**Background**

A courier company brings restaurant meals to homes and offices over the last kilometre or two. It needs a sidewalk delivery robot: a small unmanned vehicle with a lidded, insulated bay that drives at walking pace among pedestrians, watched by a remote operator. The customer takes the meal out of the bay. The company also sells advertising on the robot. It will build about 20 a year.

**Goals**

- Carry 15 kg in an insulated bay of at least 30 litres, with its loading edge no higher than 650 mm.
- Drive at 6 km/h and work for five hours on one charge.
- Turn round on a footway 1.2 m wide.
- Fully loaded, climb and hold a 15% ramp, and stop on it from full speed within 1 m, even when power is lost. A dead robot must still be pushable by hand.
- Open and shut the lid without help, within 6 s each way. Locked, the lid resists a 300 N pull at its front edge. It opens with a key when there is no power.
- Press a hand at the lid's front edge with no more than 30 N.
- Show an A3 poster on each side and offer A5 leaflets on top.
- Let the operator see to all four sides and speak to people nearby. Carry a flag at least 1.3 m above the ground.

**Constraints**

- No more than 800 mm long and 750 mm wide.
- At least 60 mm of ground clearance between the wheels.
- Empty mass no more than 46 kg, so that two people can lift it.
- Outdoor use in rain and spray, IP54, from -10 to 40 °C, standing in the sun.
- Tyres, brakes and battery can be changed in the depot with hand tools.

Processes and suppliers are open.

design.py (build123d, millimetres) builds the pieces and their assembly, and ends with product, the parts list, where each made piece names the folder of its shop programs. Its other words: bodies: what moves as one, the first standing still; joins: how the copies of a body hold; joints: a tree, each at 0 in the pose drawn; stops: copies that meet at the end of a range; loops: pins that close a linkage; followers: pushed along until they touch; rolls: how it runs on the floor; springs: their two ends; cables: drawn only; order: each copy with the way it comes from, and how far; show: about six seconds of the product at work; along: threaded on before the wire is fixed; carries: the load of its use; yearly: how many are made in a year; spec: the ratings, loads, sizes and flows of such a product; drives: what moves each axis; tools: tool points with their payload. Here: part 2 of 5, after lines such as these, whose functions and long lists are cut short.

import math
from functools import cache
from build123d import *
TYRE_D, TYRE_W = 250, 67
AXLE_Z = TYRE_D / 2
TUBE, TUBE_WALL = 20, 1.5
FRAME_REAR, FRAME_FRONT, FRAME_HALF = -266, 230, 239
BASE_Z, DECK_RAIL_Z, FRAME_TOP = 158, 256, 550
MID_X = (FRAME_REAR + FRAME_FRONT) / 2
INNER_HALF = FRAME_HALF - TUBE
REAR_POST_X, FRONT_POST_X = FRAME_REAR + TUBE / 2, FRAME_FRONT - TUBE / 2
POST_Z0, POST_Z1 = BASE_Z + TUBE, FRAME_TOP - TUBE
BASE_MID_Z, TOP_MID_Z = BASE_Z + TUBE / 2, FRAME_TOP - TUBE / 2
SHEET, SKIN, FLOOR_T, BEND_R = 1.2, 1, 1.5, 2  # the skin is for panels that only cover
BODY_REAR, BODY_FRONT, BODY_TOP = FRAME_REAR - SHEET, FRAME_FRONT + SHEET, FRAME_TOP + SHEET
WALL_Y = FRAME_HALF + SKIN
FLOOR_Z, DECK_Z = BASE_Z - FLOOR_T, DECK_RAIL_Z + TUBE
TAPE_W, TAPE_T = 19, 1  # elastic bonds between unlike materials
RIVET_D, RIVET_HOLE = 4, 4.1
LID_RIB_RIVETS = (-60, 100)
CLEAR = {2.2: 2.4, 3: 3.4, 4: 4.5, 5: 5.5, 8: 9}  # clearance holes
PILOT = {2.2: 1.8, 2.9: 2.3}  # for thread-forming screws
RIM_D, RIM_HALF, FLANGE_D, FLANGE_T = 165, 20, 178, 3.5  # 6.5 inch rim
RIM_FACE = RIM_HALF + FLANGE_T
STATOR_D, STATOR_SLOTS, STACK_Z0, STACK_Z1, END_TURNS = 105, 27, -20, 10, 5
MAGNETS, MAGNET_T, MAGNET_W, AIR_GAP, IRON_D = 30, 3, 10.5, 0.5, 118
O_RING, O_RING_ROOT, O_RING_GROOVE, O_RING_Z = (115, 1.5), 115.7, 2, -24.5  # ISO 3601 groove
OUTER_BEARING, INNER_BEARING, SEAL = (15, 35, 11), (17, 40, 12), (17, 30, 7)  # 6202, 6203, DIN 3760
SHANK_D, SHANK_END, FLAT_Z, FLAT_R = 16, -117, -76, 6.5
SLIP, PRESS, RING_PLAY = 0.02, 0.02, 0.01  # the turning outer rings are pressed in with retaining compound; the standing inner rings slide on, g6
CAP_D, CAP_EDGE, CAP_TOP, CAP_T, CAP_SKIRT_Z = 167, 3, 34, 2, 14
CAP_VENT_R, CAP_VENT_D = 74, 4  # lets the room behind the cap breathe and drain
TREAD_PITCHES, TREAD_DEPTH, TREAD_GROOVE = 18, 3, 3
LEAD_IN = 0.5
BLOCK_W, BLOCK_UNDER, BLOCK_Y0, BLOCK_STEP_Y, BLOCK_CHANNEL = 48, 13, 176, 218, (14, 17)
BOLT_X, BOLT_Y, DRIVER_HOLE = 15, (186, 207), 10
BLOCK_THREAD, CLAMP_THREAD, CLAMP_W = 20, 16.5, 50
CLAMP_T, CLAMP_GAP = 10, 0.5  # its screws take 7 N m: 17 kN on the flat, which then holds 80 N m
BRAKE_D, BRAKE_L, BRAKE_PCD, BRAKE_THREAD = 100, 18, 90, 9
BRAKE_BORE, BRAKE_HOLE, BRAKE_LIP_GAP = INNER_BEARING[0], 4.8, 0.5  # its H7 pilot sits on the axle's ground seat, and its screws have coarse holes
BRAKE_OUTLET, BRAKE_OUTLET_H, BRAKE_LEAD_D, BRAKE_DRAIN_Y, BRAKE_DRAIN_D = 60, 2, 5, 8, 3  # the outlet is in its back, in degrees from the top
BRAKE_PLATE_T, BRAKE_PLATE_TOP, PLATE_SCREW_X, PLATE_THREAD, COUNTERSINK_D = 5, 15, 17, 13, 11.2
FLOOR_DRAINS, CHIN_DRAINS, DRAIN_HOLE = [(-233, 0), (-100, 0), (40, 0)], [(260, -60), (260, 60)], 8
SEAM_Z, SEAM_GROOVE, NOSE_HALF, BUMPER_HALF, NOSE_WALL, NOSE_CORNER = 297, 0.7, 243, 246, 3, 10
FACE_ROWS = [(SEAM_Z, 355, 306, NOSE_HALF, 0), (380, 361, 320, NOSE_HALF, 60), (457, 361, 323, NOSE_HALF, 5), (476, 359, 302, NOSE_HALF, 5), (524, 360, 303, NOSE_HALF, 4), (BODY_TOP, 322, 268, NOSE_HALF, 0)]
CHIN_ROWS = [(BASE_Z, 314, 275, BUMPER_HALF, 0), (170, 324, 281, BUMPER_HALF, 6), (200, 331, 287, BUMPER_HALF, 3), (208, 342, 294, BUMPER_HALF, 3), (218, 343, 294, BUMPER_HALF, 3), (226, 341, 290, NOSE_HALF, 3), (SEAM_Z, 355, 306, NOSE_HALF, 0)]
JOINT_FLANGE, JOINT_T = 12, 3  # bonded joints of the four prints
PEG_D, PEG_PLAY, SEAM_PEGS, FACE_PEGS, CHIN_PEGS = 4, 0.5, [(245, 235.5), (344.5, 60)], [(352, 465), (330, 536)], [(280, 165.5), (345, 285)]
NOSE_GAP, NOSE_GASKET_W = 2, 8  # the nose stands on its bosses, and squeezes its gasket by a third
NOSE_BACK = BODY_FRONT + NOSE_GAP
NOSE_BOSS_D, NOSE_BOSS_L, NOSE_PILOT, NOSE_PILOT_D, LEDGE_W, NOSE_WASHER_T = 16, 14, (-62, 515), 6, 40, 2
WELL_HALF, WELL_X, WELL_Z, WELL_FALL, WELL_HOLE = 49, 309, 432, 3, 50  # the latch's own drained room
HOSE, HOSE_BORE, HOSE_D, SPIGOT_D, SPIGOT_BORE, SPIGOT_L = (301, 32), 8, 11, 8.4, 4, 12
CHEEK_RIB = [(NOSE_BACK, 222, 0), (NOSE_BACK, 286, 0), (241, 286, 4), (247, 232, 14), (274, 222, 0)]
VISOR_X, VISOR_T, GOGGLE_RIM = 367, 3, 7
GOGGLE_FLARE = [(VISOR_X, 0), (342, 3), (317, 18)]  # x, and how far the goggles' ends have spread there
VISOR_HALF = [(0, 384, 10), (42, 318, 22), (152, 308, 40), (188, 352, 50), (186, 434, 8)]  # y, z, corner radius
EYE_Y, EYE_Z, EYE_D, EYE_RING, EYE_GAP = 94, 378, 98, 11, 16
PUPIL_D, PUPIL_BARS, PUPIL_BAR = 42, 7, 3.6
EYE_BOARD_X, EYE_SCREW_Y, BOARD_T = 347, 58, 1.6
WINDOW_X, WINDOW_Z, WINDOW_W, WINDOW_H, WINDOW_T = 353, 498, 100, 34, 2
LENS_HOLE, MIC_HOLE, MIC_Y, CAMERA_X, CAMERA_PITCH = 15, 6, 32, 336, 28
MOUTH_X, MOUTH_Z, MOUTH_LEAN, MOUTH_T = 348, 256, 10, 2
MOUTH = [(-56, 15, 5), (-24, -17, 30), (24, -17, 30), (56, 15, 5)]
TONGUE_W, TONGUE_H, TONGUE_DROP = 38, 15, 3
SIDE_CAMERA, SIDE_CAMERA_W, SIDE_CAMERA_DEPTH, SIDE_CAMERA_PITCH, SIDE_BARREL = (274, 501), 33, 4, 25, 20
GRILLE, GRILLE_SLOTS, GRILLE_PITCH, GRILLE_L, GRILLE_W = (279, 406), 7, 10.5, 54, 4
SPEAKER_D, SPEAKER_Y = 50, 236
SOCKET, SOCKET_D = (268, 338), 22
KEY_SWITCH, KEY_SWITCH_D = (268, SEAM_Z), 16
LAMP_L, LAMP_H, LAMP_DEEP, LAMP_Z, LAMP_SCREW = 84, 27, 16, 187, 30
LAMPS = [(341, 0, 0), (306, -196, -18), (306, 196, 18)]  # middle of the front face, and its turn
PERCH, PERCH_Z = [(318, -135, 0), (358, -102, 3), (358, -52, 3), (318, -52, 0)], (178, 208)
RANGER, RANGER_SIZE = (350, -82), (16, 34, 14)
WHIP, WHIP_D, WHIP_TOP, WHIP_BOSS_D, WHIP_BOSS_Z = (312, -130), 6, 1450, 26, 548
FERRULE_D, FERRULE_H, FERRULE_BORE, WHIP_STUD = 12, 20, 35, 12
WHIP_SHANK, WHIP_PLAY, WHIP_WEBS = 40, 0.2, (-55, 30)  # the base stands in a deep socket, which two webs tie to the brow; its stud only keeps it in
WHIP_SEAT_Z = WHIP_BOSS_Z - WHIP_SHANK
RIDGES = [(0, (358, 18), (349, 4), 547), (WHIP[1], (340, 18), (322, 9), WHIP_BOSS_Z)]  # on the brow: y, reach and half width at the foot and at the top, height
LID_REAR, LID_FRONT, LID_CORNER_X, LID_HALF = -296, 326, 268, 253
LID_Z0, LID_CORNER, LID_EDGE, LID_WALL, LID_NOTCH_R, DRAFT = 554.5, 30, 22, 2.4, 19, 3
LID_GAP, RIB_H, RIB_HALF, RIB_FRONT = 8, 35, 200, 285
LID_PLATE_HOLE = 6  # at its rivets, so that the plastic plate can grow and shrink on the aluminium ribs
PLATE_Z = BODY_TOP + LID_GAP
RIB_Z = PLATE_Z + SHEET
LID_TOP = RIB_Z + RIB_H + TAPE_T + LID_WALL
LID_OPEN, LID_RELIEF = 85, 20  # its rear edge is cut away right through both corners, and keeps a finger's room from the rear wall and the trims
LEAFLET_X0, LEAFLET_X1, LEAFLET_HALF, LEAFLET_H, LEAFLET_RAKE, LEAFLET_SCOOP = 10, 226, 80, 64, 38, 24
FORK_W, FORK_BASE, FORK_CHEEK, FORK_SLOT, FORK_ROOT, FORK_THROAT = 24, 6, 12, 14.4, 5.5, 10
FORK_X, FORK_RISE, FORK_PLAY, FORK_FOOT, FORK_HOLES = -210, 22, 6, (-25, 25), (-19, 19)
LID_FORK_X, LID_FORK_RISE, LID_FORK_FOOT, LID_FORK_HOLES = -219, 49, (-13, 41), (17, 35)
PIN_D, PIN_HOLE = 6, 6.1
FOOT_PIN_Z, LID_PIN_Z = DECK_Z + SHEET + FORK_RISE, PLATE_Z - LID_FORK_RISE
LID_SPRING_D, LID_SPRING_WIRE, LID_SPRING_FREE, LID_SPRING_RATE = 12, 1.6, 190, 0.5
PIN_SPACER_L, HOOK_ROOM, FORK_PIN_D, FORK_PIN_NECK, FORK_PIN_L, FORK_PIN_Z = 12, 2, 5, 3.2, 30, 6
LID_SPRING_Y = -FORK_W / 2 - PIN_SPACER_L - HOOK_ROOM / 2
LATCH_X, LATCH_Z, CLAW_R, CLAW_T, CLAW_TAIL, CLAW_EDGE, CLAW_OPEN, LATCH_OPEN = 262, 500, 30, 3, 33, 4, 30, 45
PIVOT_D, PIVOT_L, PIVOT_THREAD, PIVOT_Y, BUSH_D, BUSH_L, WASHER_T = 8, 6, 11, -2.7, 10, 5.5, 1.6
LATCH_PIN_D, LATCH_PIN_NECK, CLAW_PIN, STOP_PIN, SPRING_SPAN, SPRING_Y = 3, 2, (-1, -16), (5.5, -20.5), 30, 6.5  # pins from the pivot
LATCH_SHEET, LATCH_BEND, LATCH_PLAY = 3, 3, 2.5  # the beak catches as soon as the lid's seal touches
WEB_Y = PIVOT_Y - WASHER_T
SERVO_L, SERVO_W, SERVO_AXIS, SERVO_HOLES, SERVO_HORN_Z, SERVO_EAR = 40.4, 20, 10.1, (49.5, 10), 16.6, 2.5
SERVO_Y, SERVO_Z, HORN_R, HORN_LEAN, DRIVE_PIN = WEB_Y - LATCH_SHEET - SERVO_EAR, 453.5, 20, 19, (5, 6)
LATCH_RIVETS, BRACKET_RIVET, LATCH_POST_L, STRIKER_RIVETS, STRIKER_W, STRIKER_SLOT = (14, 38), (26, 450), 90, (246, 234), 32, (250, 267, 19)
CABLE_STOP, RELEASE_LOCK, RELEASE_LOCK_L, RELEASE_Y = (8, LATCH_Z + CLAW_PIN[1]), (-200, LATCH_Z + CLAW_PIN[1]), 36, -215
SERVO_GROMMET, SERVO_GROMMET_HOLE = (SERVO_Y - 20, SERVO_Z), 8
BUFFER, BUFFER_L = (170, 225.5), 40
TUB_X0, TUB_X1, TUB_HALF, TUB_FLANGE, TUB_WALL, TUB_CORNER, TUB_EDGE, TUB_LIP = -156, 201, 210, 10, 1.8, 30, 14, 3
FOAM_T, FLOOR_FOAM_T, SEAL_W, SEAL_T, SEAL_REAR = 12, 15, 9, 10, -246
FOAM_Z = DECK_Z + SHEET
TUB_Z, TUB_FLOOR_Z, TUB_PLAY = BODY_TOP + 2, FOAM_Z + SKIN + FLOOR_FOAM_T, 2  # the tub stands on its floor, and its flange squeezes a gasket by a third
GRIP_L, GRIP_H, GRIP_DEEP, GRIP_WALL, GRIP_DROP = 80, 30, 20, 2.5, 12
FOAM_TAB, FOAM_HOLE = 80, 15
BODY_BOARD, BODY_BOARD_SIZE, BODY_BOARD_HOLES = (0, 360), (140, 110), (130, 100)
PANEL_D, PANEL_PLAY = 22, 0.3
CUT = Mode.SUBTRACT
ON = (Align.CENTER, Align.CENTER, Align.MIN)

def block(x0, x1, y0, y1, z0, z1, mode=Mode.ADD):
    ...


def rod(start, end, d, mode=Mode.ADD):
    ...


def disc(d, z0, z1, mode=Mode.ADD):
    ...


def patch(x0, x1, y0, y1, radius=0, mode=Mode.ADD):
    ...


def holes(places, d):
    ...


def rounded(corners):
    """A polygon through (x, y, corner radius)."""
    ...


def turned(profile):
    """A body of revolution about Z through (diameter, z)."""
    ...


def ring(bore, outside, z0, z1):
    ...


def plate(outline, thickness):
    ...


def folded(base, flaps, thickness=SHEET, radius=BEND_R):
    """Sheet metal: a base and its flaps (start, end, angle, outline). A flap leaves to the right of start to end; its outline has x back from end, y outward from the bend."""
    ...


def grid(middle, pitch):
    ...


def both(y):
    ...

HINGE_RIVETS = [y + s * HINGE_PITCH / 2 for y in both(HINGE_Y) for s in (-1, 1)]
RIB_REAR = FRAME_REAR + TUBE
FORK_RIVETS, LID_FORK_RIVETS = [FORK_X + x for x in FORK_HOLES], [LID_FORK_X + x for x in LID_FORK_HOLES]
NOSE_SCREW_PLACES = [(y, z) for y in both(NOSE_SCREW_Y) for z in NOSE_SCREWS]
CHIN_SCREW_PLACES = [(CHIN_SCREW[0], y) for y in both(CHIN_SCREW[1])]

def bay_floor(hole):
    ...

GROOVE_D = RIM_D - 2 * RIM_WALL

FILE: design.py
def make_winding():  # a coil on each tooth, with the ring that joins them and carries the Hall sensors
    inner, outer, tooth, coil = 36.2, 49.6, 4.6, 8.2
    with BuildPart() as one:
        with BuildSketch(Plane.YZ.offset(inner)):
            patch(*both(coil / 2), STACK_Z0 - END_TURNS + 1, STACK_Z1 + END_TURNS, 3)
            patch(*both(tooth / 2), STACK_Z0, STACK_Z1, mode=CUT)
        extrude(amount=outer - inner)
    with BuildPart() as winding:
        with PolarLocations(0, STATOR_SLOTS):
            add(one.part)
        add(ring(2 * inner - 6, 2 * inner + 6, STACK_Z0 - END_TURNS, STACK_Z0 - END_TURNS + 2))
    return winding.part


def make_magnet_ring():
    face = STATOR_D / 2 + AIR_GAP
    with BuildPart() as rotor:
        with BuildSketch(Plane.XY.offset(STACK_Z0)):
            Circle(IRON_D / 2 - SLIP)
            Circle(face + MAGNET_T, mode=CUT)
            with PolarLocations(face + MAGNET_T / 2, MAGNETS):
                Rectangle(MAGNET_T, MAGNET_W)
        extrude(amount=STACK_Z1 - STACK_Z0)
    return rotor.part


def make_bearing_inner(size):
    bore, outside, width = size
    return ring(bore, bore + 0.32 * (outside - bore), 0, width)


def make_bearing_outer(size):
    bore, outside, width = size
    inner = bore + 0.32 * (outside - bore) + 0.1
    return turned([(inner, 0.3), (outside - 5, 0.3), (outside - 5, 0), (outside, 0), (outside, width), (outside - 5, width), (outside - 5, width - 0.3), (inner, width - 0.3)])


def make_shaft_seal():
    bore, outside, width = SEAL
    return turned([(bore + 1.5, 0), (outside, 0), (outside, width), (outside - 3, width), (outside - 3, 1.5), (bore + 4, 1.5), (bore + 4, width - 1), (bore + 1, width - 1), (bore, width - 2.5)])


def make_o_ring():
    bore, cord = O_RING
    with BuildPart() as o_ring:
        Torus((bore + cord) / 2, cord / 2)
    return o_ring.part


CARCASS = [(RIM_D / 2, RIM_HALF - 6, 0), (FLANGE_D / 2 + 2, RIM_HALF - 5, 5), (101, TYRE_W / 2 - 4, 10), (114, TYRE_W / 2 - 7, 8), (TYRE_D / 2 - 6, 0, 90)]  # radius, z, corner radius


def mirrored(half):
    return half + [(r, -z, corner) for r, z, corner in half[::-1] if z]


def make_tyre():
    crown = TYRE_D / 2
    outside = [(RIM_D / 2, RIM_HALF, 0), (FLANGE_D / 2 + 1, RIM_HALF, 1), (FLANGE_D / 2 + 2, RIM_FACE + 2, 3), (102, TYRE_W / 2 + 1, 14), (crown - 5.5, TYRE_W / 2 - 2, 7), (crown + 1.5, 0, 70)]
    half = [(7, 34, 35, 0), (18, 20, 45, 0.15), (26, 12, 70, 0.5)]  # z, length, slant, share of a pitch
    grooves = [(z, length, -slant, share) for z, length, slant, share in half] + [(-z, length, slant, share + 0.5) for z, length, slant, share in half]
    with BuildPart() as tyre:
        with BuildSketch(Plane.XZ):
            add(rounded(mirrored(outside)))
            add(rounded(mirrored(CARCASS)), mode=CUT)
        revolve(axis=Axis.Z)
        for z, length, slant, share in grooves:
            lean = 14 * z / 23
            bed = Pos(crown - TREAD_DEPTH - 3.4 * (z / 23) ** 2, 0, z) * Rot(0, -lean, 0) * Rot(slant, 0, 0)
            with Locations(*[Rot(0, 0, (k + share) * 360 / TREAD_PITCHES) * bed for k in range(TREAD_PITCHES)]):
                Box(8, length, TREAD_GROOVE, align=(Align.MIN, Align.CENTER, Align.CENTER), mode=CUT)
    return tyre.part


def make_tyre_core():  # foam instead of air; it fills the carcass down to the rim's bed, and is drawn as squeezed
    with BuildPart() as core:
        with BuildSketch(Plane.XZ):
            add(rounded(mirrored(CARCASS)))
        revolve(axis=Axis.Z)
    return core.part


def make_wheel_cap():  # its skirt is bonded in the hub's groove
    edge, skirt = RIM_FACE + CAP_EDGE, GROOVE_D / 2 - 0.2
    rise = CAP_TOP - edge
    with BuildPart() as cap:
        with BuildSketch(Plane.XZ):
            with BuildLine():
                ThreePointArc((0, CAP_TOP), (CAP_D / 4, CAP_TOP - rise / 4), (CAP_D / 2 - 1, edge))
                Polyline((CAP_D / 2 - 1, edge), (CAP_D / 2, edge - 1), (CAP_D / 2, RIM_FACE), (skirt, RIM_FACE), (skirt, CAP_SKIRT_Z + 1), (skirt - 1, CAP_SKIRT_Z), (skirt - CAP_T, CAP_SKIRT_Z), (skirt - CAP_T, edge - 1))
                ThreePointArc((skirt - CAP_T, edge - 1), (CAP_D / 4, CAP_TOP - CAP_T - rise / 4), (0, CAP_TOP - CAP_T))
                Line((0, CAP_TOP - CAP_T), (0, CAP_TOP))
            make_face()
        revolve(axis=Axis.Z)
        with Locations((CAP_VENT_R, 0)):
            disc(CAP_VENT_D, 0, CAP_TOP, CUT)
    return cap.part


BLOCK_TOP, BLOCK_STEP = FLOOR_Z - AXLE_Z, CLAMP_GAP - FLAT_R


def make_axle_block():  # the bore runs along Y; where it is cut open, the clamp plate bears on the axle's flat
    with BuildPart() as axle_block:
        block(*both(BLOCK_W / 2), BLOCK_Y0, FRAME_HALF, -BLOCK_UNDER, BLOCK_TOP)
        block(*both(BLOCK_W), BLOCK_Y0, BLOCK_STEP_Y, -BLOCK_UNDER, BLOCK_STEP, CUT)
        with Locations(Plane.XZ.offset(-FRAME_HALF)):
            Cylinder(SHANK_D / 2, FRAME_HALF - BLOCK_Y0, align=ON, mode=CUT)
            Cone(SHANK_D / 2 + 0.3, SHANK_D / 2, 0.3, align=ON, mode=CUT)
        with Locations(*[(x, y) for x in both(BOLT_X) for y in BOLT_Y]):
            Hole(6.8 / 2)
            disc(8, BLOCK_TOP - BLOCK_THREAD, BLOCK_TOP, CUT)  # tapped M8 from both ends
            disc(8, BLOCK_STEP, BLOCK_STEP + CLAMP_THREAD, CUT)
        block(*both(BLOCK_CHANNEL[0] / 2), BLOCK_Y0, FRAME_HALF, BLOCK_TOP - BLOCK_CHANNEL[1], BLOCK_TOP, CUT)
        for x in both(PLATE_SCREW_X):
            rod((x, FRAME_HALF, 0), (x, FRAME_HALF - PLATE_THREAD, 0), 5, CUT)  # tapped M5
            rod((x, FRAME_HALF, 0), (x, FRAME_HALF - PLATE_THREAD - 3, 0), 4.2, CUT)
    return axle_block.part


BRAKE_HOLES = [(0, -BRAKE_PCD / 2), (-BRAKE_PCD / 2, 0), (0, BRAKE_PCD / 2), (BRAKE_PCD / 2, 0)]
BRAKE_SCREWS, PLATE_SCREWS = BRAKE_HOLES[:3], [(0, y) for y in both(PLATE_SCREW_X)]
BRAKE_OUTLETS = [(BRAKE_PCD / 2 * math.cos(math.radians(a)), BRAKE_PCD / 2 * math.sin(math.radians(a))) for a in both(BRAKE_OUTLET)]


def brake_plate_outline():
    """X points up. Three arms about a boss that closes all round the axle."""
    edge, top = 7, BRAKE_PLATE_TOP
    reach = BRAKE_PCD / 2 + edge
    with BuildSketch() as outline:
        add(rounded(mirrored([(top, top - 3, 8), (edge, 2 * top, 8), (edge, reach, 5), (-edge, reach, 5), (-top, top, 10), (-reach, edge, 5)])))
        holes([(0, 0)], BRAKE_BORE + 1)
    return outline.sketch


def make_brake_plate():  # takes a brake's torque to its axle block, and covers its pilot
    with BuildPart() as brake_plate:
        add(plate(brake_plate_outline(), BRAKE_PLATE_T))
        with Locations(*BRAKE_SCREWS):
            Hole(BRAKE_HOLE / 2)
        with Locations(*[(x, y, BRAKE_PLATE_T) for x, y in PLATE_SCREWS]):
            CounterSinkHole(CLEAR[5] / 2, COUNTERSINK_D / 2, counter_sink_angle=90)
    return brake_plate.part


def make_clamp_plate():  # a length of flat bar
    with BuildPart() as clamp:
        with BuildSketch():
            patch(*both(CLAMP_W / 2), BLOCK_Y0, BLOCK_STEP_Y - 1)
            holes([(x, y) for x in both(BOLT_X) for y in BOLT_Y], CLEAR[8])
        extrude(amount=CLAMP_T)
    return clamp.part


# Nose: face and chin, each printed in two halves that are bonded, filled and painted

def bowed(back, middle, corner, half, radius):
    """A plan with a square back and a bowed front."""
    with BuildSketch() as plan:
        with BuildLine():
            Polyline((corner, -half), (back, -half), (back, half), (corner, half))
            ThreePointArc((corner, half), (middle, 0), (corner, -half))
        make_face()
        fillet(plan.vertices().group_by(Axis.X)[-1], radius)
    return plan.sketch


def nose_loft(rows, back, radius, ruled):
    with BuildPart() as body:
        loft([bowed(back, *row[1:4], radius).moved(Pos(0, 0, row[0])) for row in rows], ruled=ruled)
    return body.part


def nose_skin(rows):
    """Lofted straight from row to row, and round each crease."""
    mix = lambda a, b, t: [p + (q - p) * t for p, q in zip(a[:4], b[:4])]
    stretches, start = [], rows[0][:4]
    for before, row, after in zip(rows, rows[1:], rows[2:]):
        into, out = mix(row, before, row[4] / (row[0] - before[0])), mix(row, after, row[4] / (after[0] - row[0]))
        stretches += [[start, into], [into, mix(mix(into, out, 0.5), row, 0.5), out]]
        start = out
    with BuildPart() as skin:
        add([nose_loft(sections, BODY_FRONT - 20, NOSE_CORNER, len(sections) == 2) for sections in [*stretches, [start, rows[-1][:4]]]])
        with BuildSketch(Plane.XY.offset(SEAM_Z)):  # the seam between face and chin
            patch(BODY_FRONT - 30, VISOR_X, *both(BUMPER_HALF + 5))
            add(bowed(BODY_FRONT - 10, *(v - SEAM_GROOVE for v in FACE_ROWS[0][1:4]), NOSE_CORNER), mode=CUT)
        extrude(amount=SEAM_GROOVE, both=True, mode=CUT)
        split(bisect_by=Plane.YZ.offset(NOSE_BACK))
    return skin.part


def nose_room(rows):
    """The hollow behind those rows, open at the back and at the seam."""
    inner = []
    for k, (z, middle, corner, *_) in enumerate(rows):
        slopes = [abs(b[2] - a[2]) / (b[0] - a[0]) for a, b in zip(rows, rows[1:])][max(k - 1, 0):k + 1]
        wall = NOSE_WALL * min(1.1 * math.hypot(1, max(slopes)), 1.8)
        inner.append((z, middle - wall, corner - wall, NOSE_HALF - NOSE_WALL))
    for k, way in ((0, 1), (-1, -1)):
        end, near = inner[k], inner[k + way]
        z = SEAM_Z - way if end[0] == SEAM_Z else end[0] + way * NOSE_WALL
        inner[k] = [a + (b - a) * (z - end[0]) / (near[0] - end[0]) for a, b in zip(end, near)]
    return nose_loft(inner, BODY_FRONT - 5, NOSE_CORNER - NOSE_WALL, True)


def seam_flange(way):
    z, middle, corner, half, _ = FACE_ROWS[0]
    with BuildPart() as flange:
        with BuildSketch(Plane.XY.offset(SEAM_Z - 2 * way)):
            patch(BODY_FRONT - 10, VISOR_X, *both(BUMPER_HALF))
            add(bowed(BODY_FRONT - 20, middle - JOINT_FLANGE, corner - JOINT_FLANGE, half - JOINT_FLANGE, NOSE_CORNER), mode=CUT)
            patch(*(KEY_SWITCH[0] + x for x in both(KEY_SWITCH_D - 3)), -BUMPER_HALF, 0, mode=CUT)
        extrude(amount=way * (JOINT_T + 2))
    return flange.part


def back_flange():
    """What bears on the gasket."""
    with BuildPart() as flange:
        with BuildSketch(Plane.YZ.offset(NOSE_BACK + JOINT_T)):
            patch(*both(BUMPER_HALF), FLOOR_Z, PLATE_Z)
            inset = NOSE_GASKET_W + NOSE_GAP
            patch(*both(FRAME_HALF - inset), BASE_Z + inset, FRAME_TOP - inset, mode=CUT)
        extrude(amount=-JOINT_FLANGE)
    return flange.part


def well(wall):
    """The latch's room, or what lies that far outside it; its floor falls toward the hose."""
    back, front, roof = BODY_FRONT - 6, WELL_X + wall, BODY_TOP - NOSE_WALL + wall
    with BuildPart() as room:
        with BuildSketch(Plane.XZ):
            Polygon((back, WELL_Z - wall), (front, WELL_Z - WELL_FALL - wall), (front, roof), (back, roof), align=None)
        extrude(amount=WELL_HALF + wall, both=True)
    return room.part


def ridge(y, foot, top, height):
    with BuildPart() as body:
        for (reach, half), z in ((foot, FACE_ROWS[-2][0] - 1), (top, height)):
            with BuildSketch(Plane.XY.offset(z)):
                patch(top[0] - 35, reach, y - half, y + half, 0.7 * top[1])
        loft()
    return body.part


def middle_flange(profile):
    with BuildPart() as flange:
        with BuildSketch(Plane.XZ):
            Polygon(*profile, align=None)
        extrude(amount=JOINT_T, both=True)
    return flange.part


def visor_outline(grow=0.0, spread=0.0):
    half = [(y + spread * (y > EYE_Y), z, radius) for y, z, radius in VISOR_HALF]
    with BuildSketch() as outline:
        add(rounded(half + [(-y, z, radius) for y, z, radius in half[:0:-1]]))
        if grow:
            offset(amount=grow)
    return outline.sketch


def prism(outline, plane, depth):
    with BuildPart() as body:
        extrude(outline.moved(plane.location), amount=depth, dir=plane.z_dir)
    return body.part


def nose_boss(y, z, wall_y):
    """A boss at the nose's back, with a web to a wall."""
    with BuildSketch() as outline:
        with Locations(((y + wall_y) / 2, z)):
            SlotCenterToCenter(abs(wall_y - y), NOSE_BOSS_D)
    return prism(outline.sketch, Plane.YZ.offset(BODY_FRONT - 6), NOSE_BOSS_L + 6)


SEAM_PEG_PLACES = [(x, y) for x, side in SEAM_PEGS for y in both(side)]
HOSE_Z0, HOSE_Z1 = BASE_Z + NOSE_WALL + 1, WELL_Z - WELL_FALL - NOSE_WALL - 1
EYE_SCREWS = [(y + s, EYE_Z) for y in both(EYE_Y) for s in both(EYE_SCREW_Y)]
CAMERA_SCREWS = grid((0, WINDOW_Z), (CAMERA_PITCH, CAMERA_PITCH))
SIDE_CAMERA_Y = NOSE_HALF - SIDE_CAMERA_DEPTH
SIDE_CAMERA_SCREWS = grid(SIDE_CAMERA, (SIDE_CAMERA_PITCH, SIDE_CAMERA_PITCH))
REBATE_X = VISOR_X - VISOR_T - TAPE_T


@cache
def face():
    goggle_back = Plane.YZ.offset(FACE_ROWS[0][2])
    with BuildPart() as goggles:
        loft([visor_outline(GOGGLE_RIM, spread).moved(Plane.YZ.offset(x).location) for x, spread in GOGGLE_FLARE])
        fillet(goggles.faces().sort_by(Axis.X)[-1].edges(), 2.5)
    with BuildPart() as room:
        add(nose_room(FACE_ROWS))
        add(prism(visor_outline(GOGGLE_RIM - NOSE_WALL), Plane.YZ.offset(goggle_back.origin.X - 5), REBATE_X - NOSE_WALL - goggle_back.origin.X + 5))
        add([seam_flange(1), back_flange(), well(NOSE_WALL), nose_boss(*NOSE_PILOT, -WELL_HALF)], mode=CUT)
        add([nose_boss(y, z, math.copysign(NOSE_HALF, y)) for y, z in NOSE_SCREW_PLACES], mode=CUT)
        rod((*HOSE, WELL_Z), (*HOSE, HOSE_Z1 - SPIGOT_L), SPIGOT_D, CUT)
        add(middle_flange([(343, SEAM_Z - 2), (VISOR_X, SEAM_Z - 2), (VISOR_X, BODY_TOP), (300, BODY_TOP), (300, BODY_TOP - JOINT_FLANGE), (318, BODY_TOP - JOINT_FLANGE), (347, 519), (347, 380)]), mode=CUT)
        block(WINDOW_X - NOSE_WALL - 3, VISOR_X, *both(WINDOW_W / 2 + NOSE_WALL), WINDOW_Z - WINDOW_H / 2 - NOSE_WALL, WINDOW_Z + WINDOW_H / 2 + NOSE_WALL, CUT)
        for y, z in CAMERA_SCREWS:
            rod((CAMERA_X, y, z), (WINDOW_X, y, z), 6, CUT)
        for y, z in EYE_SCREWS:
            rod((EYE_BOARD_X + BOARD_T, y, z), (VISOR_X, y, z), 8, CUT)
        for side in (-1, 1):
            pad = SIDE_CAMERA_W / 2 + 2
            block(SIDE_CAMERA[0] - pad, SIDE_CAMERA[0] + pad, side * (SIDE_CAMERA_Y - 6), side * BUMPER_HALF, SIDE_CAMERA[1] - pad, SIDE_CAMERA[1] + pad, CUT)
            wide, high = GRILLE_L / 2 + NOSE_WALL, GRILLE_SLOTS * GRILLE_PITCH / 2  # a wall behind the slots: they open only on the loudspeaker's cone
            block(GRILLE[0] - wide, GRILLE[0] + wide, side * SPEAKER_Y, side * BUMPER_HALF, GRILLE[1] - high, GRILLE[1] + high, CUT)
            rod((GRILLE[0], side * SPEAKER_Y, GRILLE[1]), (GRILLE[0], side * (NOSE_HALF - NOSE_WALL), GRILLE[1]), SPEAKER_D - 6)
        foot = WHIP_SEAT_Z - WHIP_STUD - 6
        rod((*WHIP, foot), (*WHIP, BODY_TOP), WHIP_BOSS_D, CUT)
        with Locations(*[Pos(*WHIP, foot) * Rot(0, 0, turn) for turn in WHIP_WEBS]):
            Box(2 * WHIP_BOSS_D, NOSE_WALL, BODY_TOP - foot, align=(Align.MIN, Align.CENTER, Align.MIN), mode=CUT)
    with BuildPart() as shell:
        add([nose_skin(FACE_ROWS), goggles.part, *(ridge(*sizes) for sizes in RIDGES)])
        add([room.part, well(0)], mode=CUT)
        rod((*HOSE, WELL_Z), (*HOSE, HOSE_Z1 - SPIGOT_L), SPIGOT_BORE, CUT)
        rod((WELL_X, 0, WINDOW_Z), (WELL_X + NOSE_WALL, 0, WINDOW_Z), WELL_HOLE, CUT)  # way in for the camera and its driver
        add(prism(visor_outline(0.3), Plane.YZ.offset(REBATE_X), 2 * VISOR_T), mode=CUT)
        for y in both(EYE_Y):
            rod((REBATE_X - NOSE_WALL - 1, y, EYE_Z), (VISOR_X, y, EYE_Z), EYE_D + 7, CUT)
        for y, z in EYE_SCREWS:
            rod((EYE_BOARD_X, y, z), (EYE_BOARD_X + 12, y, z), PILOT[2.9], CUT)
        with BuildSketch(Plane.YZ.offset(WINDOW_X)):
            with Locations((0, WINDOW_Z)):
                RectangleRounded(WINDOW_W, WINDOW_H, 2)
        extrude(amount=20, mode=CUT)
        for y, d in ((0, LENS_HOLE), (-MIC_Y, MIC_HOLE), (MIC_Y, MIC_HOLE)):  # the lens, and a blind seat each side
            rod((WINDOW_X - 2 if y else CAMERA_X, y, WINDOW_Z), (VISOR_X, y, WINDOW_Z), d, CUT)
        for y, z in CAMERA_SCREWS:
            rod((CAMERA_X, y, z), (CAMERA_X + 8, y, z), PILOT[2.2], CUT)
        for side in (-1, 1):
            cheek = Plane.XZ.offset(-side * NOSE_HALF)
            with BuildSketch(cheek):
                with Locations(SIDE_CAMERA):
                    RectangleRounded(SIDE_CAMERA_W, SIDE_CAMERA_W, 2)
                with Locations(GRILLE):
                    with GridLocations(0, GRILLE_PITCH, 1, GRILLE_SLOTS):
                        SlotOverall(GRILLE_L, GRILLE_W)
            extrude(amount=SIDE_CAMERA_DEPTH, both=True, mode=CUT)
            rod((SIDE_CAMERA[0], side * NOSE_HALF, SIDE_CAMERA[1]), (SIDE_CAMERA[0], side * INNER_HALF, SIDE_CAMERA[1]), SIDE_BARREL + 1, CUT)
            for x, z in SIDE_CAMERA_SCREWS:
                rod((x, side * NOSE_HALF, z), (x, side * (SIDE_CAMERA_Y - 7), z), PILOT[2.2], CUT)
        for (x, z), d in ((SOCKET, SOCKET_D), (KEY_SWITCH, KEY_SWITCH_D)):
            rod((x, -BUMPER_HALF, z), (x, -INNER_HALF, z), d + PANEL_PLAY, CUT)
        rod((*WHIP, WHIP_SEAT_Z - WHIP_STUD - 3), (*WHIP, WHIP_SEAT_Z), 9, CUT)
        rod((*WHIP, WHIP_SEAT_Z), (*WHIP, BODY_TOP + 1), FERRULE_D + WHIP_PLAY, CUT)
        rod((*WHIP, WHIP_BOSS_Z), (*WHIP, BODY_TOP + 1), FERRULE_D + 4, CUT)
        x0, x1, half = STRIKER_SLOT
        for rear, grow, height, mode in ((NOSE_BACK + 1, 2.5, 2, Mode.ADD), (x0, 0, 2 * NOSE_WALL, CUT)):  # way in for the striker, with a collar against water that stiffens the strip behind it
            with BuildSketch(Plane.XY.offset(BODY_TOP)):
                patch(rear, x1 + grow, *both(half + grow), 2 + grow)
            extrude(amount=height, both=True, mode=mode)
        with Locations(*SEAM_PEG_PLACES):
            disc(PEG_D + 2 * PEG_PLAY, SEAM_Z, SEAM_Z + JOINT_T, CUT)
        for y, z in NOSE_SCREW_PLACES:
            rod((BODY_FRONT, y, z), (NOSE_BACK, y, z), NOSE_BOSS_D - 1)
            rod((BODY_FRONT, y, z), (BODY_FRONT + NOSE_BOSS_L - 2, y, z), 6, CUT)
        with Locations(Plane(origin=(NOSE_BACK, *NOSE_PILOT), z_dir=(-1, 0, 0))):
            add(turned([(0, 0), (NOSE_PILOT_D, 0), (NOSE_PILOT_D, 5), (NOSE_PILOT_D - 3, 8), (0, 8)]))
    return shell.part


MOUTH_PLANE = Plane(origin=(MOUTH_X, 0, MOUTH_Z), x_dir=(0, 1, 0), z_dir=(math.cos(math.radians(MOUTH_LEAN)), 0, -math.sin(math.radians(MOUTH_LEAN)))).offset(-MOUTH_T)
LAMP_PLANES = [Plane(origin=(x, y, LAMP_Z), x_dir=(-math.sin(a), math.cos(a), 0), z_dir=(math.cos(a), math.sin(a), 0)).offset(-LAMP_DEEP) for x, y, a in ((x, y, math.radians(turn)) for x, y, turn in LAMPS)]
LAMP_SEAT = 4


def mouth_outline(grow=0.0):
    with BuildSketch() as outline:
        add(rounded(MOUTH))
        if grow:
            offset(amount=grow)
    return outline.sketch

@cache
def chin():
    bottom = CHIN_ROWS[0][0]
    with BuildPart() as room:
        add(nose_room(CHIN_ROWS))
        add([seam_flange(-1), back_flange()], mode=CUT)
        with Locations(*CHIN_SCREW_PLACES):
            disc(NOSE_BOSS_D, bottom, bottom + NOSE_BOSS_L, CUT)
        rod((*HOSE, bottom), (*HOSE, HOSE_Z0 + SPIGOT_L), SPIGOT_D, CUT)
        add(middle_flange([(BODY_FRONT + 10, bottom), (VISOR_X, bottom), (VISOR_X, SEAM_Z + 2), (343, SEAM_Z + 2), (330, 226), (318, 205), (305, bottom + JOINT_FLANGE), (BODY_FRONT + 10, bottom + JOINT_FLANGE)]), mode=CUT)
        add(prism(mouth_outline(NOSE_WALL), MOUTH_PLANE.offset(-NOSE_WALL), 12), mode=CUT)
        for seat in LAMP_PLANES:
            with Locations(seat.offset(-LAMP_SEAT)):
                Box(LAMP_L + 6, LAMP_H + 4, 20, align=ON, mode=CUT)
    with BuildPart() as ribs:  # the raised edge that runs from the bumper up each cheek
        for side in (-1, 1):
            add(prism(rounded(CHEEK_RIB), Plane.XZ.offset(-side * (NOSE_HALF + 0.5) - 2), 4))
    with BuildPart() as perch:
        add(prism(rounded(PERCH), Plane.XY.offset(PERCH_Z[0]), PERCH_Z[1] - PERCH_Z[0]))
    with BuildPart() as shell:
        add([nose_skin(CHIN_ROWS), ribs.part, perch.part])
        add(room.part, mode=CUT)
        add(prism(mouth_outline(0.3), MOUTH_PLANE, 10), mode=CUT)
        with BuildSketch(MOUTH_PLANE.offset(1)):
            with Locations((0, -TONGUE_DROP)):
                RectangleRounded(TONGUE_W / 2 + 2, TONGUE_H - 4, 2)
        extrude(amount=-20, mode=CUT)
        for seat in LAMP_PLANES:
            with BuildSketch(seat):
                RectangleRounded(LAMP_L + 0.6, LAMP_H + 0.6, 4)
            extrude(amount=LAMP_DEEP + 4, mode=CUT)
            with BuildSketch(seat.offset(1)):
                with Locations(*[(y, 0) for y in both(LAMP_SCREW)]):
                    Circle(CLEAR[3] / 2)
                with Locations((LAMP_SCREW / 2, 0)):
                    Circle(3)  # for its lead
            extrude(amount=-LAMP_SEAT - 2, mode=CUT)
        with BuildSketch(Plane.XY.offset(PERCH_Z[1])):
            with Locations(RANGER):
                RectangleRounded(RANGER_SIZE[0] + 1, RANGER_SIZE[1] + 1, 5)
        extrude(amount=RANGER_SIZE[2] + 1, mode=CUT)
        rod((RANGER[0] - 6, RANGER[1], PERCH_Z[1] + 6), (RANGER[0] - 30, RANGER[1], PERCH_Z[1] + 6), 6, CUT)
        rod((KEY_SWITCH[0], -BUMPER_HALF, SEAM_Z), (KEY_SWITCH[0], -INNER_HALF, SEAM_Z), KEY_SWITCH_D + PANEL_PLAY, CUT)
        rod((*HOSE, bottom), (*HOSE, HOSE_Z0 + SPIGOT_L), SPIGOT_BORE, CUT)
        with Locations(*CHIN_DRAINS):
            disc(DRAIN_HOLE, bottom, bottom + NOSE_WALL, CUT)
        with Locations(*CHIN_SCREW_PLACES):
            disc(6, bottom, bottom + NOSE_BOSS_L - 2, CUT)
        with Locations(*[(x, y, SEAM_Z) for x, y in SEAM_PEG_PLACES]):
            add(peg())
    return shell.part


def peg():
    return turned([(0, 0), (PEG_D, 0), (PEG_D, JOINT_T - 1), (PEG_D - 2 * LEAD_IN, JOINT_T - LEAD_IN), (0, JOINT_T - LEAD_IN)])


def half_of(whole, keep, pegs):
    """The right half has the pegs, and the left their holes."""
    with BuildPart() as half:
        add(whole)
        split(bisect_by=Plane.XZ, keep=keep)
        with Locations(*[Plane(origin=(x, 0, z), z_dir=(0, 1, 0)) for x, z in pegs]):
            if keep == Keep.TOP:
                add(peg())
            else:
                disc(PEG_D + PEG_PLAY, 0, JOINT_T, CUT)
    return half.part


def make_right_face():
    return half_of(face(), Keep.TOP, FACE_PEGS)


def make_left_face():
    return half_of(face(), Keep.BOTTOM, FACE_PEGS)


def make_right_chin():
    return half_of(chin(), Keep.TOP, CHIN_PEGS)


def make_left_chin():
    return half_of(chin(), Keep.BOTTOM, CHIN_PEGS)


def eye_lights(grow=0.0):
    """Two arcs about a barred pupil."""
    pitch = (PUPIL_D - 3) / PUPIL_BARS
    with BuildSketch() as lights:
        Circle(EYE_D / 2 + grow)
        Circle(EYE_D / 2 - EYE_RING - grow, mode=CUT)
        Rectangle(2 * EYE_D, EYE_GAP - 2 * grow, mode=CUT)
        for k in range(PUPIL_BARS):
            z = (k - (PUPIL_BARS - 1) / 2) * pitch
            with Locations((0, z)):
                SlotOverall(2 * math.sqrt((PUPIL_D / 2) ** 2 - z * z) + 2 * grow, PUPIL_BAR + 2 * grow)
    return lights.sketch


def make_visor():
    with BuildPart() as visor:
        with BuildSketch():
            add(visor_outline())
            with Locations(*[(y, EYE_Z) for y in both(EYE_Y)]):
                add(eye_lights(), mode=CUT)
        extrude(amount=VISOR_T)
    return visor.part


def make_visor_tape():
    with BuildPart() as tape:
        with BuildSketch():
            add(visor_outline(-1))
            holes([(y, EYE_Z) for y in both(EYE_Y)], EYE_D + 7)
        extrude(amount=TAPE_T)
    return tape.part


def make_eye_lens():  # a diffuser, bonded behind the visor; its bars fill the visor's windows
    with BuildPart() as lens:
        disc(EYE_D + 5, -2, 0)
        extrude(eye_lights(-0.3), amount=VISOR_T, dir=(0, 0, 1))
    return lens.part


def eye_board_outline():
    with BuildSketch() as outline:
        Circle(EYE_D / 2 + 1)
        SlotCenterToCenter(2 * EYE_SCREW_Y, 11)
        fillet([v for v in outline.vertices() if abs(v.X) < EYE_SCREW_Y - 1 and abs(v.Y) > 1], 3)
        holes([(y, 0) for y in both(EYE_SCREW_Y)], 3.2)
    return outline.sketch


def make_eye_board():
    return plate(eye_board_outline(), BOARD_T)


def make_body_board():
    with BuildPart() as board:
        with BuildSketch():
            RectangleRounded(*BODY_BOARD_SIZE, 3)
            holes(grid((0, 0), BODY_BOARD_HOLES), 3.2)
        extrude(amount=BOARD_T)
    return board.part


def make_camera_window():
    with BuildPart() as window:
        with BuildSketch():
            RectangleRounded(WINDOW_W - 1.6, WINDOW_H - 1.6, 2)
        extrude(amount=WINDOW_T)
    return window.part


def make_mouth():
    with BuildPart() as mouth:
        with BuildSketch():
            add(mouth_outline())
            with Locations((0, -TONGUE_DROP)):
                SlotOverall(TONGUE_W + 0.4, TONGUE_H + 0.4, mode=CUT)
        extrude(amount=MOUTH_T)
    return mouth.part


STUD_TIP = -WHIP_SHANK - WHIP_STUD
FERRULE = [(FERRULE_D - 2, FERRULE_H), (FERRULE_D, FERRULE_H - 1), (FERRULE_D, LEAD_IN - WHIP_SHANK), (FERRULE_D - 2 * LEAD_IN, -WHIP_SHANK), (8, -WHIP_SHANK), (8, STUD_TIP + 1), (6, STUD_TIP)]
FERRULE_RELIEF, FERRULE_SOCKET = (6.2, -WHIP_SHANK - 3), WHIP_D + 0.1


def make_whip_base():  # its stud is M8, and goes in with thread lock
    with BuildPart() as base:
        add(turned([(0, FERRULE_H), *FERRULE, (0, STUD_TIP)]))
        add(ring(FERRULE_RELIEF[0], FERRULE_D, FERRULE_RELIEF[1], -WHIP_SHANK), mode=CUT)
        disc(FERRULE_SOCKET, FERRULE_H - FERRULE_BORE, FERRULE_H, CUT)
    return base.part


# Lid

LID_H = LID_TOP - LID_Z0


def lid_plan(inset):
    slope = 2 * (LID_FRONT - LID_CORNER_X) / LID_HALF
    with BuildSketch() as plan:
        add(bowed(LID_REAR + inset, LID_FRONT - inset, LID_CORNER_X - inset * (math.hypot(1, slope) - slope), LID_HALF - inset, LID_CORNER - inset))
        fillet(plan.vertices().group_by(Axis.X)[0], LID_CORNER - inset)
    return plan.sketch


def lid_body(wall, below=0.0):
    """The lid's outside, or what lies that far inside it, carried on below its edge."""
    lean, height = math.tan(math.radians(DRAFT)), LID_H - wall + below
    with BuildPart() as body:
        loft([lid_plan(wall - below * lean).moved(Pos(0, 0, -below)), lid_plan(wall + (height - below) * lean).moved(Pos(0, 0, height - below))], ruled=True)
        fillet(body.faces().sort_by(Axis.Z)[-1].edges(), LID_EDGE - wall)
        notch = LID_NOTCH_R + wall - below * lean
        with Locations((*WHIP, -below)):
            Cone(notch, notch + (height + 1) * lean, height + 1, align=ON, mode=CUT)
        cone = max(body.faces().filter_by(GeomType.CONE), key=lambda f: -(f.center() - Vector(*WHIP, 0)).length)
        fillet([e for e in cone.edges() if (e @ 0.5).Z > 0.1 - below], 6.5 - wall)
    return body.part


def make_lid_skin():
    with BuildPart() as skin:
        add(lid_body(0))
        add(lid_body(LID_WALL, 1), mode=CUT)
        block(LID_REAR - 1, BODY_REAR, *both(LID_HALF + 1), -1, LID_RELIEF, CUT)
    return skin.part


LID_RIVET_PLACES = [(x, 0) for x in LID_RIB_RIVETS]


def make_lid_plate():  # its edge is bonded into the skin, so that it bears on the seal all round
    with BuildPart() as lid_plate:
        with BuildSketch():
            add(lid_plan(LID_WALL + (RIB_Z - LID_Z0) * math.tan(math.radians(DRAFT))))
            patch(LID_REAR, BODY_REAR, *both(LID_HALF), mode=CUT)
            holes([WHIP], 2 * (LID_NOTCH_R + LID_WALL + 4))
            holes(LID_RIVET_PLACES + [(x, 0) for x in (*LID_FORK_RIVETS, *STRIKER_RIVETS)] + [(REAR_POST_X, y) for y in HINGE_RIVETS], LID_PLATE_HOLE)
        extrude(amount=SHEET)
    return lid_plate.part


def make_tape(length, thickness=TAPE_T):
    with BuildPart() as tape:
        Box(length, TAPE_W, thickness, align=ON)
    return tape.part


def leaflet_tray_sheet():
    edge, rake = SKIN + BEND_R, math.radians(LEAFLET_RAKE)
    x0, x1, half, high = LEAFLET_X0 + edge, LEAFLET_X1 - edge, LEAFLET_HALF - edge, LEAFLET_H - edge
    long, slant = x1 - x0, high / math.cos(rake) + 1
    with BuildSketch() as base:
        patch(x0, x1, -half, half)
    side = [(-edge, 0, 0), (long + edge, 0, 0), (long + edge + high * math.tan(rake), high, 1), (-edge, high, 1)]
    wide = half + BEND_R - 0.5
    with BuildSketch() as front:
        patch(half - wide, half + wide, 0, slant)
        radius = ((wide - 3) ** 2 + LEAFLET_SCOOP**2) / (2 * LEAFLET_SCOOP)
        holes([(half, slant - LEAFLET_SCOOP + radius)], 2 * radius)
    back = rounded([(half - wide, 0, 0), (half + wide, 0, 0), (half + wide, high, 1), (half - wide, high, 1)])
    right = rounded([(long - x, y, r) for x, y, r in side[::-1]])
    return base.sketch, [((x1, -half), (x1, half), 90 - LEAFLET_RAKE, front.sketch), ((x0, half), (x0, -half), 90, back), ((x0, -half), (x1, -half), 90, right), ((x1, half), (x0, half), 90, rounded(side))], SKIN


def make_leaflet_tray():
    return folded(*leaflet_tray_sheet())


def fork_outline(rise, foot):
    """Seen along the pin: a foot, and a cheek with a round end."""
    (heel, toe), half = foot, FORK_CHEEK / 2
    with BuildSketch() as outline:
        add(rounded([(heel, 0, 0), (toe, 0, 0), (toe, FORK_BASE, 0), (half, FORK_BASE, FORK_ROOT), (half, rise, 0), (-half, rise, 0), (-half, FORK_BASE, FORK_ROOT), (heel, FORK_BASE, 0)]))
        with Locations((0, rise)):
            Circle(FORK_CHEEK / 2)
    return outline.sketch


def fork_eye(rise, play):
    with BuildSketch() as eye:
        with Locations((0, rise + play / 2)):
            if play:
                SlotCenterToCenter(play, PIN_HOLE, rotation=90)
            else:
                Circle(PIN_HOLE / 2)
    return eye.sketch


def fork(rise, play, foot, rivets):
    with BuildPart() as piece:
        with BuildSketch(Plane.XZ):
            add(fork_outline(rise + play, foot))
            add(fork_eye(rise, play), mode=CUT)
        extrude(amount=FORK_W / 2, both=True)
        block(*both(FORK_CHEEK), *both(FORK_SLOT / 2), rise - FORK_THROAT, 2 * rise, CUT)
        with Locations(*[(x, 0) for x in rivets]):
            Hole(RIVET_HOLE / 2)
    return piece.part


def make_fork():  # on the deck; it holds the lid spring's pin too
    with BuildPart() as piece:
        add(fork(FORK_RISE, FORK_PLAY, FORK_FOOT, FORK_HOLES))
        rod((0, -FORK_W, FORK_PIN_Z), (0, FORK_W, FORK_PIN_Z), FORK_PIN_D, CUT)
    return piece.part


def make_lid_fork():
    return fork(LID_FORK_RISE, 0, LID_FORK_FOOT, LID_FORK_HOLES)


def striker_sheet():
    """Drawn upside down: its foot lies under the lid, and the claw reaches through the window of its tab."""
    root, drop = LATCH_X - LATCH_SHEET / 2 - LATCH_BEND, PLATE_Z - LATCH_SHEET - LATCH_BEND - LATCH_Z - CLAW_R
    with BuildSketch() as base:
        patch(min(STRIKER_RIVETS) - 7, root, *both(STRIKER_W / 2))
        holes([(x, 0) for x in STRIKER_RIVETS], RIVET_HOLE)
    with BuildSketch() as tab:
        add(rounded([(0, 0, 0), (STRIKER_W, 0, 0), (STRIKER_W, drop + 7, 5), (0, drop + 7, 5)]))
        patch(STRIKER_W / 2 - 5, STRIKER_W / 2 + 5, drop - 16, drop, 1, CUT)
    return base.sketch, [((root, -STRIKER_W / 2), (root, STRIKER_W / 2), 90, tab.sketch)], LATCH_SHEET, LATCH_BEND


def make_striker():
    return folded(*striker_sheet())


SERVO_MID_X = LATCH_X - SERVO_AXIS + SERVO_L / 2
SERVO_SCREWS = grid((SERVO_MID_X, SERVO_Z), SERVO_HOLES)
CLAW_PIN_AT, STOP_PIN_AT = ((LATCH_X + x, LATCH_Z + z) for x, z in (CLAW_PIN, STOP_PIN))
ANCHOR_AT = (CLAW_PIN_AT[0] + SPRING_SPAN, CLAW_PIN_AT[1])
BRACKET_BORES = [(LATCH_X, LATCH_Z, 6), (*STOP_PIN_AT, LATCH_PIN_D), (*ANCHOR_AT, LATCH_PIN_D)]
CLAW_BORES = [(0, 0, BUSH_D), (*CLAW_PIN, LATCH_PIN_D)]


def latch_bracket_sheet():
    """Its foot lies on the front wall, x to the left and y up; claw and servo stand in its web, which passes under the striker."""
    root, edge, z0, z1 = WEB_Y + LATCH_BEND, max(LATCH_RIVETS) + 7, SERVO_Z - 17, FRAME_TOP - 4
    reach, front = BODY_FRONT + LATCH_SHEET + LATCH_BEND, SERVO_MID_X + 31
    with BuildSketch() as base:
        add(rounded([(root, z1, 0), (root, z0, 0), (edge, z0, 3), (edge, z1, 3)]))
        holes([(y, TOP_MID_Z) for y in LATCH_RIVETS] + [BRACKET_RIVET], RIVET_HOLE)
        holes([CABLE_STOP], CLEAR[5])
    corners = [(reach, z0, 0), (reach, z1, 0), (LATCH_X - 12, z1, 4), (LATCH_X - 12, LATCH_Z + 17, 4), (front, LATCH_Z - 2, 4), (front, z0, 4)]
    with BuildSketch() as web:
        add(rounded([(z - z0, x - reach, radius) for x, z, radius in corners]))
        with Locations((SERVO_Z - z0, SERVO_MID_X - reach)):
            Rectangle(SERVO_W + 0.6, SERVO_L + 0.6, mode=CUT)
        holes([(z - z0, x - reach) for x, z in SERVO_SCREWS], CLEAR[3])
    return base.sketch, [((root, z1), (root, z0), 90, web.sketch)], LATCH_SHEET, LATCH_BEND


def make_latch_bracket():
    with BuildPart() as bracket:
        add(folded(*latch_bracket_sheet()))
        for x, z, d in BRACKET_BORES:
            rod((WEB_Y, z, x - BODY_FRONT), (WEB_Y - LATCH_SHEET, z, x - BODY_FRONT), d, CUT)
    return bracket.part


def claw_outline():
    """It turns about its origin. The beak's underside is flat from its tip to right above that, and then an arc about it, so a pull on the lid doesn't turn it; the striker's bar pushes its sloped back aside."""
    under = CLAW_R + LATCH_PLAY
    with BuildSketch() as outline:
        add(rounded([(-3, -CLAW_TAIL, 3), (CLAW_EDGE, -CLAW_TAIL, 2), (CLAW_EDGE, -13, 3), (17, 0, 10), (17, under + 14, 8), (6, under + 14, 3), (-7, under + 1, 1), (-9, 0, 0)]))
        with BuildSketch(mode=CUT):
            Circle(under)
            patch(-20, 0, 0, under)
            patch(-20, 6, 8, 2 * under, 3, Mode.INTERSECT)
        Circle(12)
    return outline.sketch


def make_claw():
    with BuildPart() as claw:
        add(plate(claw_outline(), CLAW_T))
        for x, y, d in CLAW_BORES:
            with Locations((x, y)):
                Hole(d / 2)
    return claw.part


# Bay

TUB_DEPTH = TUB_Z - TUB_FLOOR_Z


def tub_body(wall, above=0.0):
    """The tub's outside, or what lies that far inside it; z = 0 is the underside of its flange."""
    with BuildPart() as body:
        with BuildSketch(Plane.XY.offset(above)):
            grow = above * math.tan(math.radians(DRAFT)) - wall
            patch(TUB_X0 - grow, TUB_X1 + grow, *both(TUB_HALF + grow), TUB_CORNER + grow)
        extrude(amount=wall - above - TUB_DEPTH, taper=DRAFT)
        fillet(body.faces().sort_by(Axis.Z)[0].edges(), TUB_EDGE - wall)
    return body.part


def tub_mouth(body, z):
    """The edges where the wall meets the flange."""
    return [e for e in body.edges().filter_by_position(Axis.Z, z - 0.01, z + 0.01) if abs(e.center().Y) < TUB_HALF + 1 and TUB_X0 - 1 < e.center().X < TUB_X1 + 1]


def make_tub():
    with BuildPart() as tub:
        add(tub_body(0))
        block(TUB_X0 - TUB_FLANGE, TUB_X1 + TUB_FLANGE, *both(TUB_HALF + TUB_FLANGE), 0, TUB_WALL)
        fillet(tub_mouth(tub.part, 0), TUB_LIP)
        add(tub_body(TUB_WALL, TUB_WALL + 1), mode=CUT)
        fillet(tub_mouth(tub.part, TUB_WALL), TUB_LIP + TUB_WALL)
    return tub.part


def make_tub_grip():  # a cup that fingers reach up into; its back is bonded to the tub's wall
    with BuildPart() as grip:
        block(*both(GRIP_L / 2), -GRIP_H / 2, 0, 0, GRIP_DEEP)
        fillet(grip.edges().filter_by(Axis.Y).group_by(Axis.Z)[-1], 8)
        offset(amount=-GRIP_WALL, openings=grip.faces().sort_by(Axis.Y)[0])
        block(*both(GRIP_L / 2), -GRIP_H, 0, 0, GRIP_WALL)
    return grip.part


REAR_FOAM_X, FOAM_TOP = TUB_X0 - 1 - FOAM_T, POST_Z1 - 1
FOAM_MID_Z = (FOAM_Z + FOAM_TOP) / 2
LID_FOAM_W = LID_HALF - TUBE / 2 - 7


def make_lid_foam():  # closed-cell boards; bonded to the lid plate, this one stiffens it over the seal
    with BuildPart() as board:
        with BuildSketch():
            patch(RIB_REAR + 2, BODY_FRONT + 8, *both(LID_FOAM_W / 2), 3)
        extrude(amount=FOAM_T)
    return board.part


def make_floor_foam():
    return plate(bay_floor(FOAM_HOLE), FLOOR_FOAM_T)


def make_side_foam():
    end = FRAME_FRONT - TUBE - 12
    with BuildPart() as board:
        with BuildSketch():
            patch(2 * MID_X - end, end, FOAM_Z + 2, FOAM_TOP, 3)
            patch(REAR_FOAM_X - 0.5, REAR_FOAM_X + FOAM_T + 0.5, *(FOAM_MID_Z + z for z in both(FOAM_TAB / 2 + 0.5)), mode=CUT)
        extrude(amount=FOAM_T)
    return board.part


def make_end_foam():
    with BuildPart() as board:
        with BuildSketch():
            patch(*both(TUB_HALF), FOAM_Z, FOAM_TOP, 3)
            holes([SERVO_GROMMET, NOSE_PILOT], FOAM_HOLE)
            holes(NOSE_SCREW_PLACES, FOAM_HOLE + 7)
            patch(CABLE_STOP[0] - FOAM_HOLE / 2, BRACKET_RIVET[0] + TUBE / 2 + 4, POST_Z1 - LATCH_POST_L - 2, FRAME_TOP, 3, CUT)
        extrude(amount=FOAM_T)
    return board.part


def make_rear_foam():  # its tabs sit in the side foams; it bows out to open the way to the actuator and the rear wall
    with BuildPart() as board:
        with BuildSketch():
            patch(*both(FRAME_HALF - FOAM_T), FOAM_Z, FOAM_TOP, 3)
            patch(*both(FRAME_HALF - 3), *(FOAM_MID_Z + z for z in both(FOAM_TAB / 2)), 3)
            patch(-FRAME_HALF, RELEASE_Y + 5, *(RELEASE_LOCK[1] + z for z in both(5)), 3, CUT)
        extrude(amount=FOAM_T)
    return board.part


def make_lid_buffer():
    with BuildPart() as buffer:
        Box(BUFFER_L, LID_GAP, LID_GAP, align=ON)
    return buffer.part


def make_lid_seal():  # a hollow D section, stuck under the lid, whose weight squeezes it by a fifth
    half = WALL_Y - 0.5 - SEAL_W / 2
    with BuildSketch() as course:
        patch(SEAL_REAR + SEAL_W / 2, BODY_FRONT - 6.5 - SEAL_W / 2, *both(half), SEAL_W + 3)
    with BuildPart() as seal:
        for wall, mode in ((0, Mode.ADD), (1, CUT)):
            with BuildSketch(Plane.YZ):
                add(rounded([(half + s * (SEAL_W / 2 - wall), z, r) for s, z, r in ((-1, wall, 0), (1, wall, 0), (1, SEAL_T - wall, 4 - wall), (-1, SEAL_T - wall, 4 - wall))]))
            sweep(path=course.wire(), mode=mode)
    return seal.part


# Standard parts

def make_cap_screw(d, length):  # ISO 4762
    head, key = {4: (7, 3), 8: (13, 6)}[d]
    with BuildPart() as screw:
        add(turned([(0, -length), (0.85 * d, -length), (d, 0.1 * d - length), (d, 0), (head, 0), (head, 0.9 * d), (head - 0.2 * d, d), (0, d)]))
        with BuildSketch(Plane.XY.offset(d)):
            RegularPolygon(key / 2, 6, major_radius=False)
        extrude(amount=-0.55 * d, mode=CUT)
    return screw.part


def make_countersunk_screw(length):  # ISO 10642, M5
    with BuildPart() as screw:
        add(turned([(0, -length), (4, -length), (5, 0.5 - length), (5, (5 - COUNTERSINK_D) / 2), (COUNTERSINK_D, 0), (0, 0)]))
        with BuildSketch():
            RegularPolygon(1.5, 6, major_radius=False)
        extrude(amount=-2, mode=CUT)
    return screw.part


PIVOT_NECK = 1.5


def make_shoulder_screw():  # M6; its shoulder seats on z = 0
    with BuildPart() as screw:
        add(turned([(0, -PIVOT_THREAD), (4.8, -PIVOT_THREAD), (6, 0.6 - PIVOT_THREAD), (6, -PIVOT_NECK), (4.6, -PIVOT_NECK), (4.6, 0), (PIVOT_D - SLIP, 0), (PIVOT_D - SLIP, PIVOT_L), (13, PIVOT_L), (13, PIVOT_L + 5), (12, PIVOT_L + 5.5), (0, PIVOT_L + 5.5)]))
        with BuildSketch(Plane.XY.offset(PIVOT_L + 5.5)):
            RegularPolygon(2, 6, major_radius=False)
        extrude(amount=-3.3, mode=CUT)
    return screw.part


def make_flanged_bush():  # its flange lies under z = 0
    bore = PIVOT_D + 0.04
    return turned([(bore, -1), (15, -1), (15, 0), (BUSH_D, 0), (BUSH_D, BUSH_L - 1.5), (BUSH_D - 0.6, BUSH_L - 1), (bore, BUSH_L - 1)])


def make_dowel(length, d=LATCH_PIN_D):  # ISO 2338
    return turned([(0, 0), (d - 0.6, 0), (d, 0.3), (d, length - 0.3), (d - 0.6, length), (0, length)])


def make_necked_pin(length, d=LATCH_PIN_D, neck=LATCH_PIN_NECK, width=1):  # DIN 1469; its neck lies at z = 0
    with BuildPart() as pin:
        with Locations((0, 0, 1 + width - length)):
            add(make_dowel(length, d))
        add(ring(neck, 2 * d, *both(width / 2)), mode=CUT)
    return pin.part


LID_SPRING_ENDS = Vector(FORK_X, LID_SPRING_Y, FOAM_Z + FORK_PIN_Z), Vector(LID_FORK_X, LID_SPRING_Y, LID_PIN_Z)


def make_lid_spring():  # 232 long inside its eyes as fitted and 325 with the lid open: it pulls 21 to 67 N
    span, wire = (LID_SPRING_ENDS[1] - LID_SPRING_ENDS[0]).length, LID_SPRING_WIRE
    low, high, wide = -FORK_PIN_NECK / 2, span + PIN_D / 2, LID_SPRING_D - 0.4
    with BuildPart() as spring:
        add(ring(LID_SPRING_D - 2 * wire, LID_SPRING_D, low + LID_SPRING_D, high - LID_SPRING_D))
        with BuildSketch(Plane.XZ):
            with Locations((0, (low + high) / 2)):
                SlotOverall(high - low + 2 * wire, wide, rotation=90)
                SlotOverall(high - low, wide - 2 * wire, rotation=90, mode=CUT)
        extrude(amount=wire / 2, both=True)
    return spring.part


def make_claw_spring():  # 24 long inside its eyes when free, 32 as fitted and 40 with the claw open: it pulls 3 to 6 N
    with BuildPart() as spring:
        add(ring(4.8, 6, 4, SPRING_SPAN - 4))
        with BuildSketch(Plane.XZ):
            with Locations((0, SPRING_SPAN / 2)):
                SlotOverall(SPRING_SPAN + LATCH_PIN_NECK + 1.2, 5.8, rotation=90)
                SlotOverall(SPRING_SPAN + LATCH_PIN_NECK, 4.6, rotation=90, mode=CUT)
        extrude(amount=0.3, both=True)
    return spring.part


ADJUSTER_HEAD, ADJUSTER_THREAD = 8, 10


def make_cable_adjuster():  # M5
    return turned([(2, ADJUSTER_THREAD), (5, ADJUSTER_THREAD), (5, 0), (8, 0), (8, -ADJUSTER_HEAD), (5.2, -ADJUSTER_HEAD), (5.2, -2), (2, -2)])


def make_drain(panel):  # its head lies under the panel; the labyrinth in it isn't drawn
    with BuildPart() as drain:
        add(turned([(0, -4), (11, -4), (13, -2), (13, 0), (DRAIN_HOLE, 0), (DRAIN_HOLE, panel), (DRAIN_HOLE + 1, panel), (DRAIN_HOLE - 1, panel + 2), (5, panel + 2), (5, -2), (0, -2)]))
        block(*both(DRAIN_HOLE), *both(1), 0, panel + 2, CUT)
    return drain.part


def make_pan_screw(d, length, tip=0.12):  # ISO 7045, ISO 7049
    head, high = {2.2: (4.2, 1.83), 2.9: (5.5, 2.4), 3: (5.6, 2.4), 4: (8, 3.1), 5: (9.5, 3.7)}[d]
    with BuildPart() as screw:
        add(turned([(0, -length), ((1 - tip) * d, -length), (d, tip * d - length), (d, 0), (head, 0), (head, 0.5 * high), (0.6 * head, high), (0, high)]))
        with Locations((0, 0, high)):
            Box(0.5 * head, 0.2 * d, high, mode=CUT)
            Box(0.2 * d, 0.5 * head, high, mode=CUT)
    return screw.part


def make_nut(d, flats, high):
    with BuildPart() as nut:
        with BuildSketch():
            RegularPolygon(flats / 2, 6, major_radius=False)
            Circle(d / 2, mode=CUT)
        extrude(amount=high)
    return nut.part


def make_lock_nut(d, flats, metal, high):  # ISO 10511
    with BuildPart() as nut:
        add(make_nut(d, flats, metal))
        add(turned([(d, metal), (0.94 * flats, metal), (0.8 * flats, high), (d, high)]))
    return nut.part


RIVET_NUT_THREAD = (-4.2, -8.7)
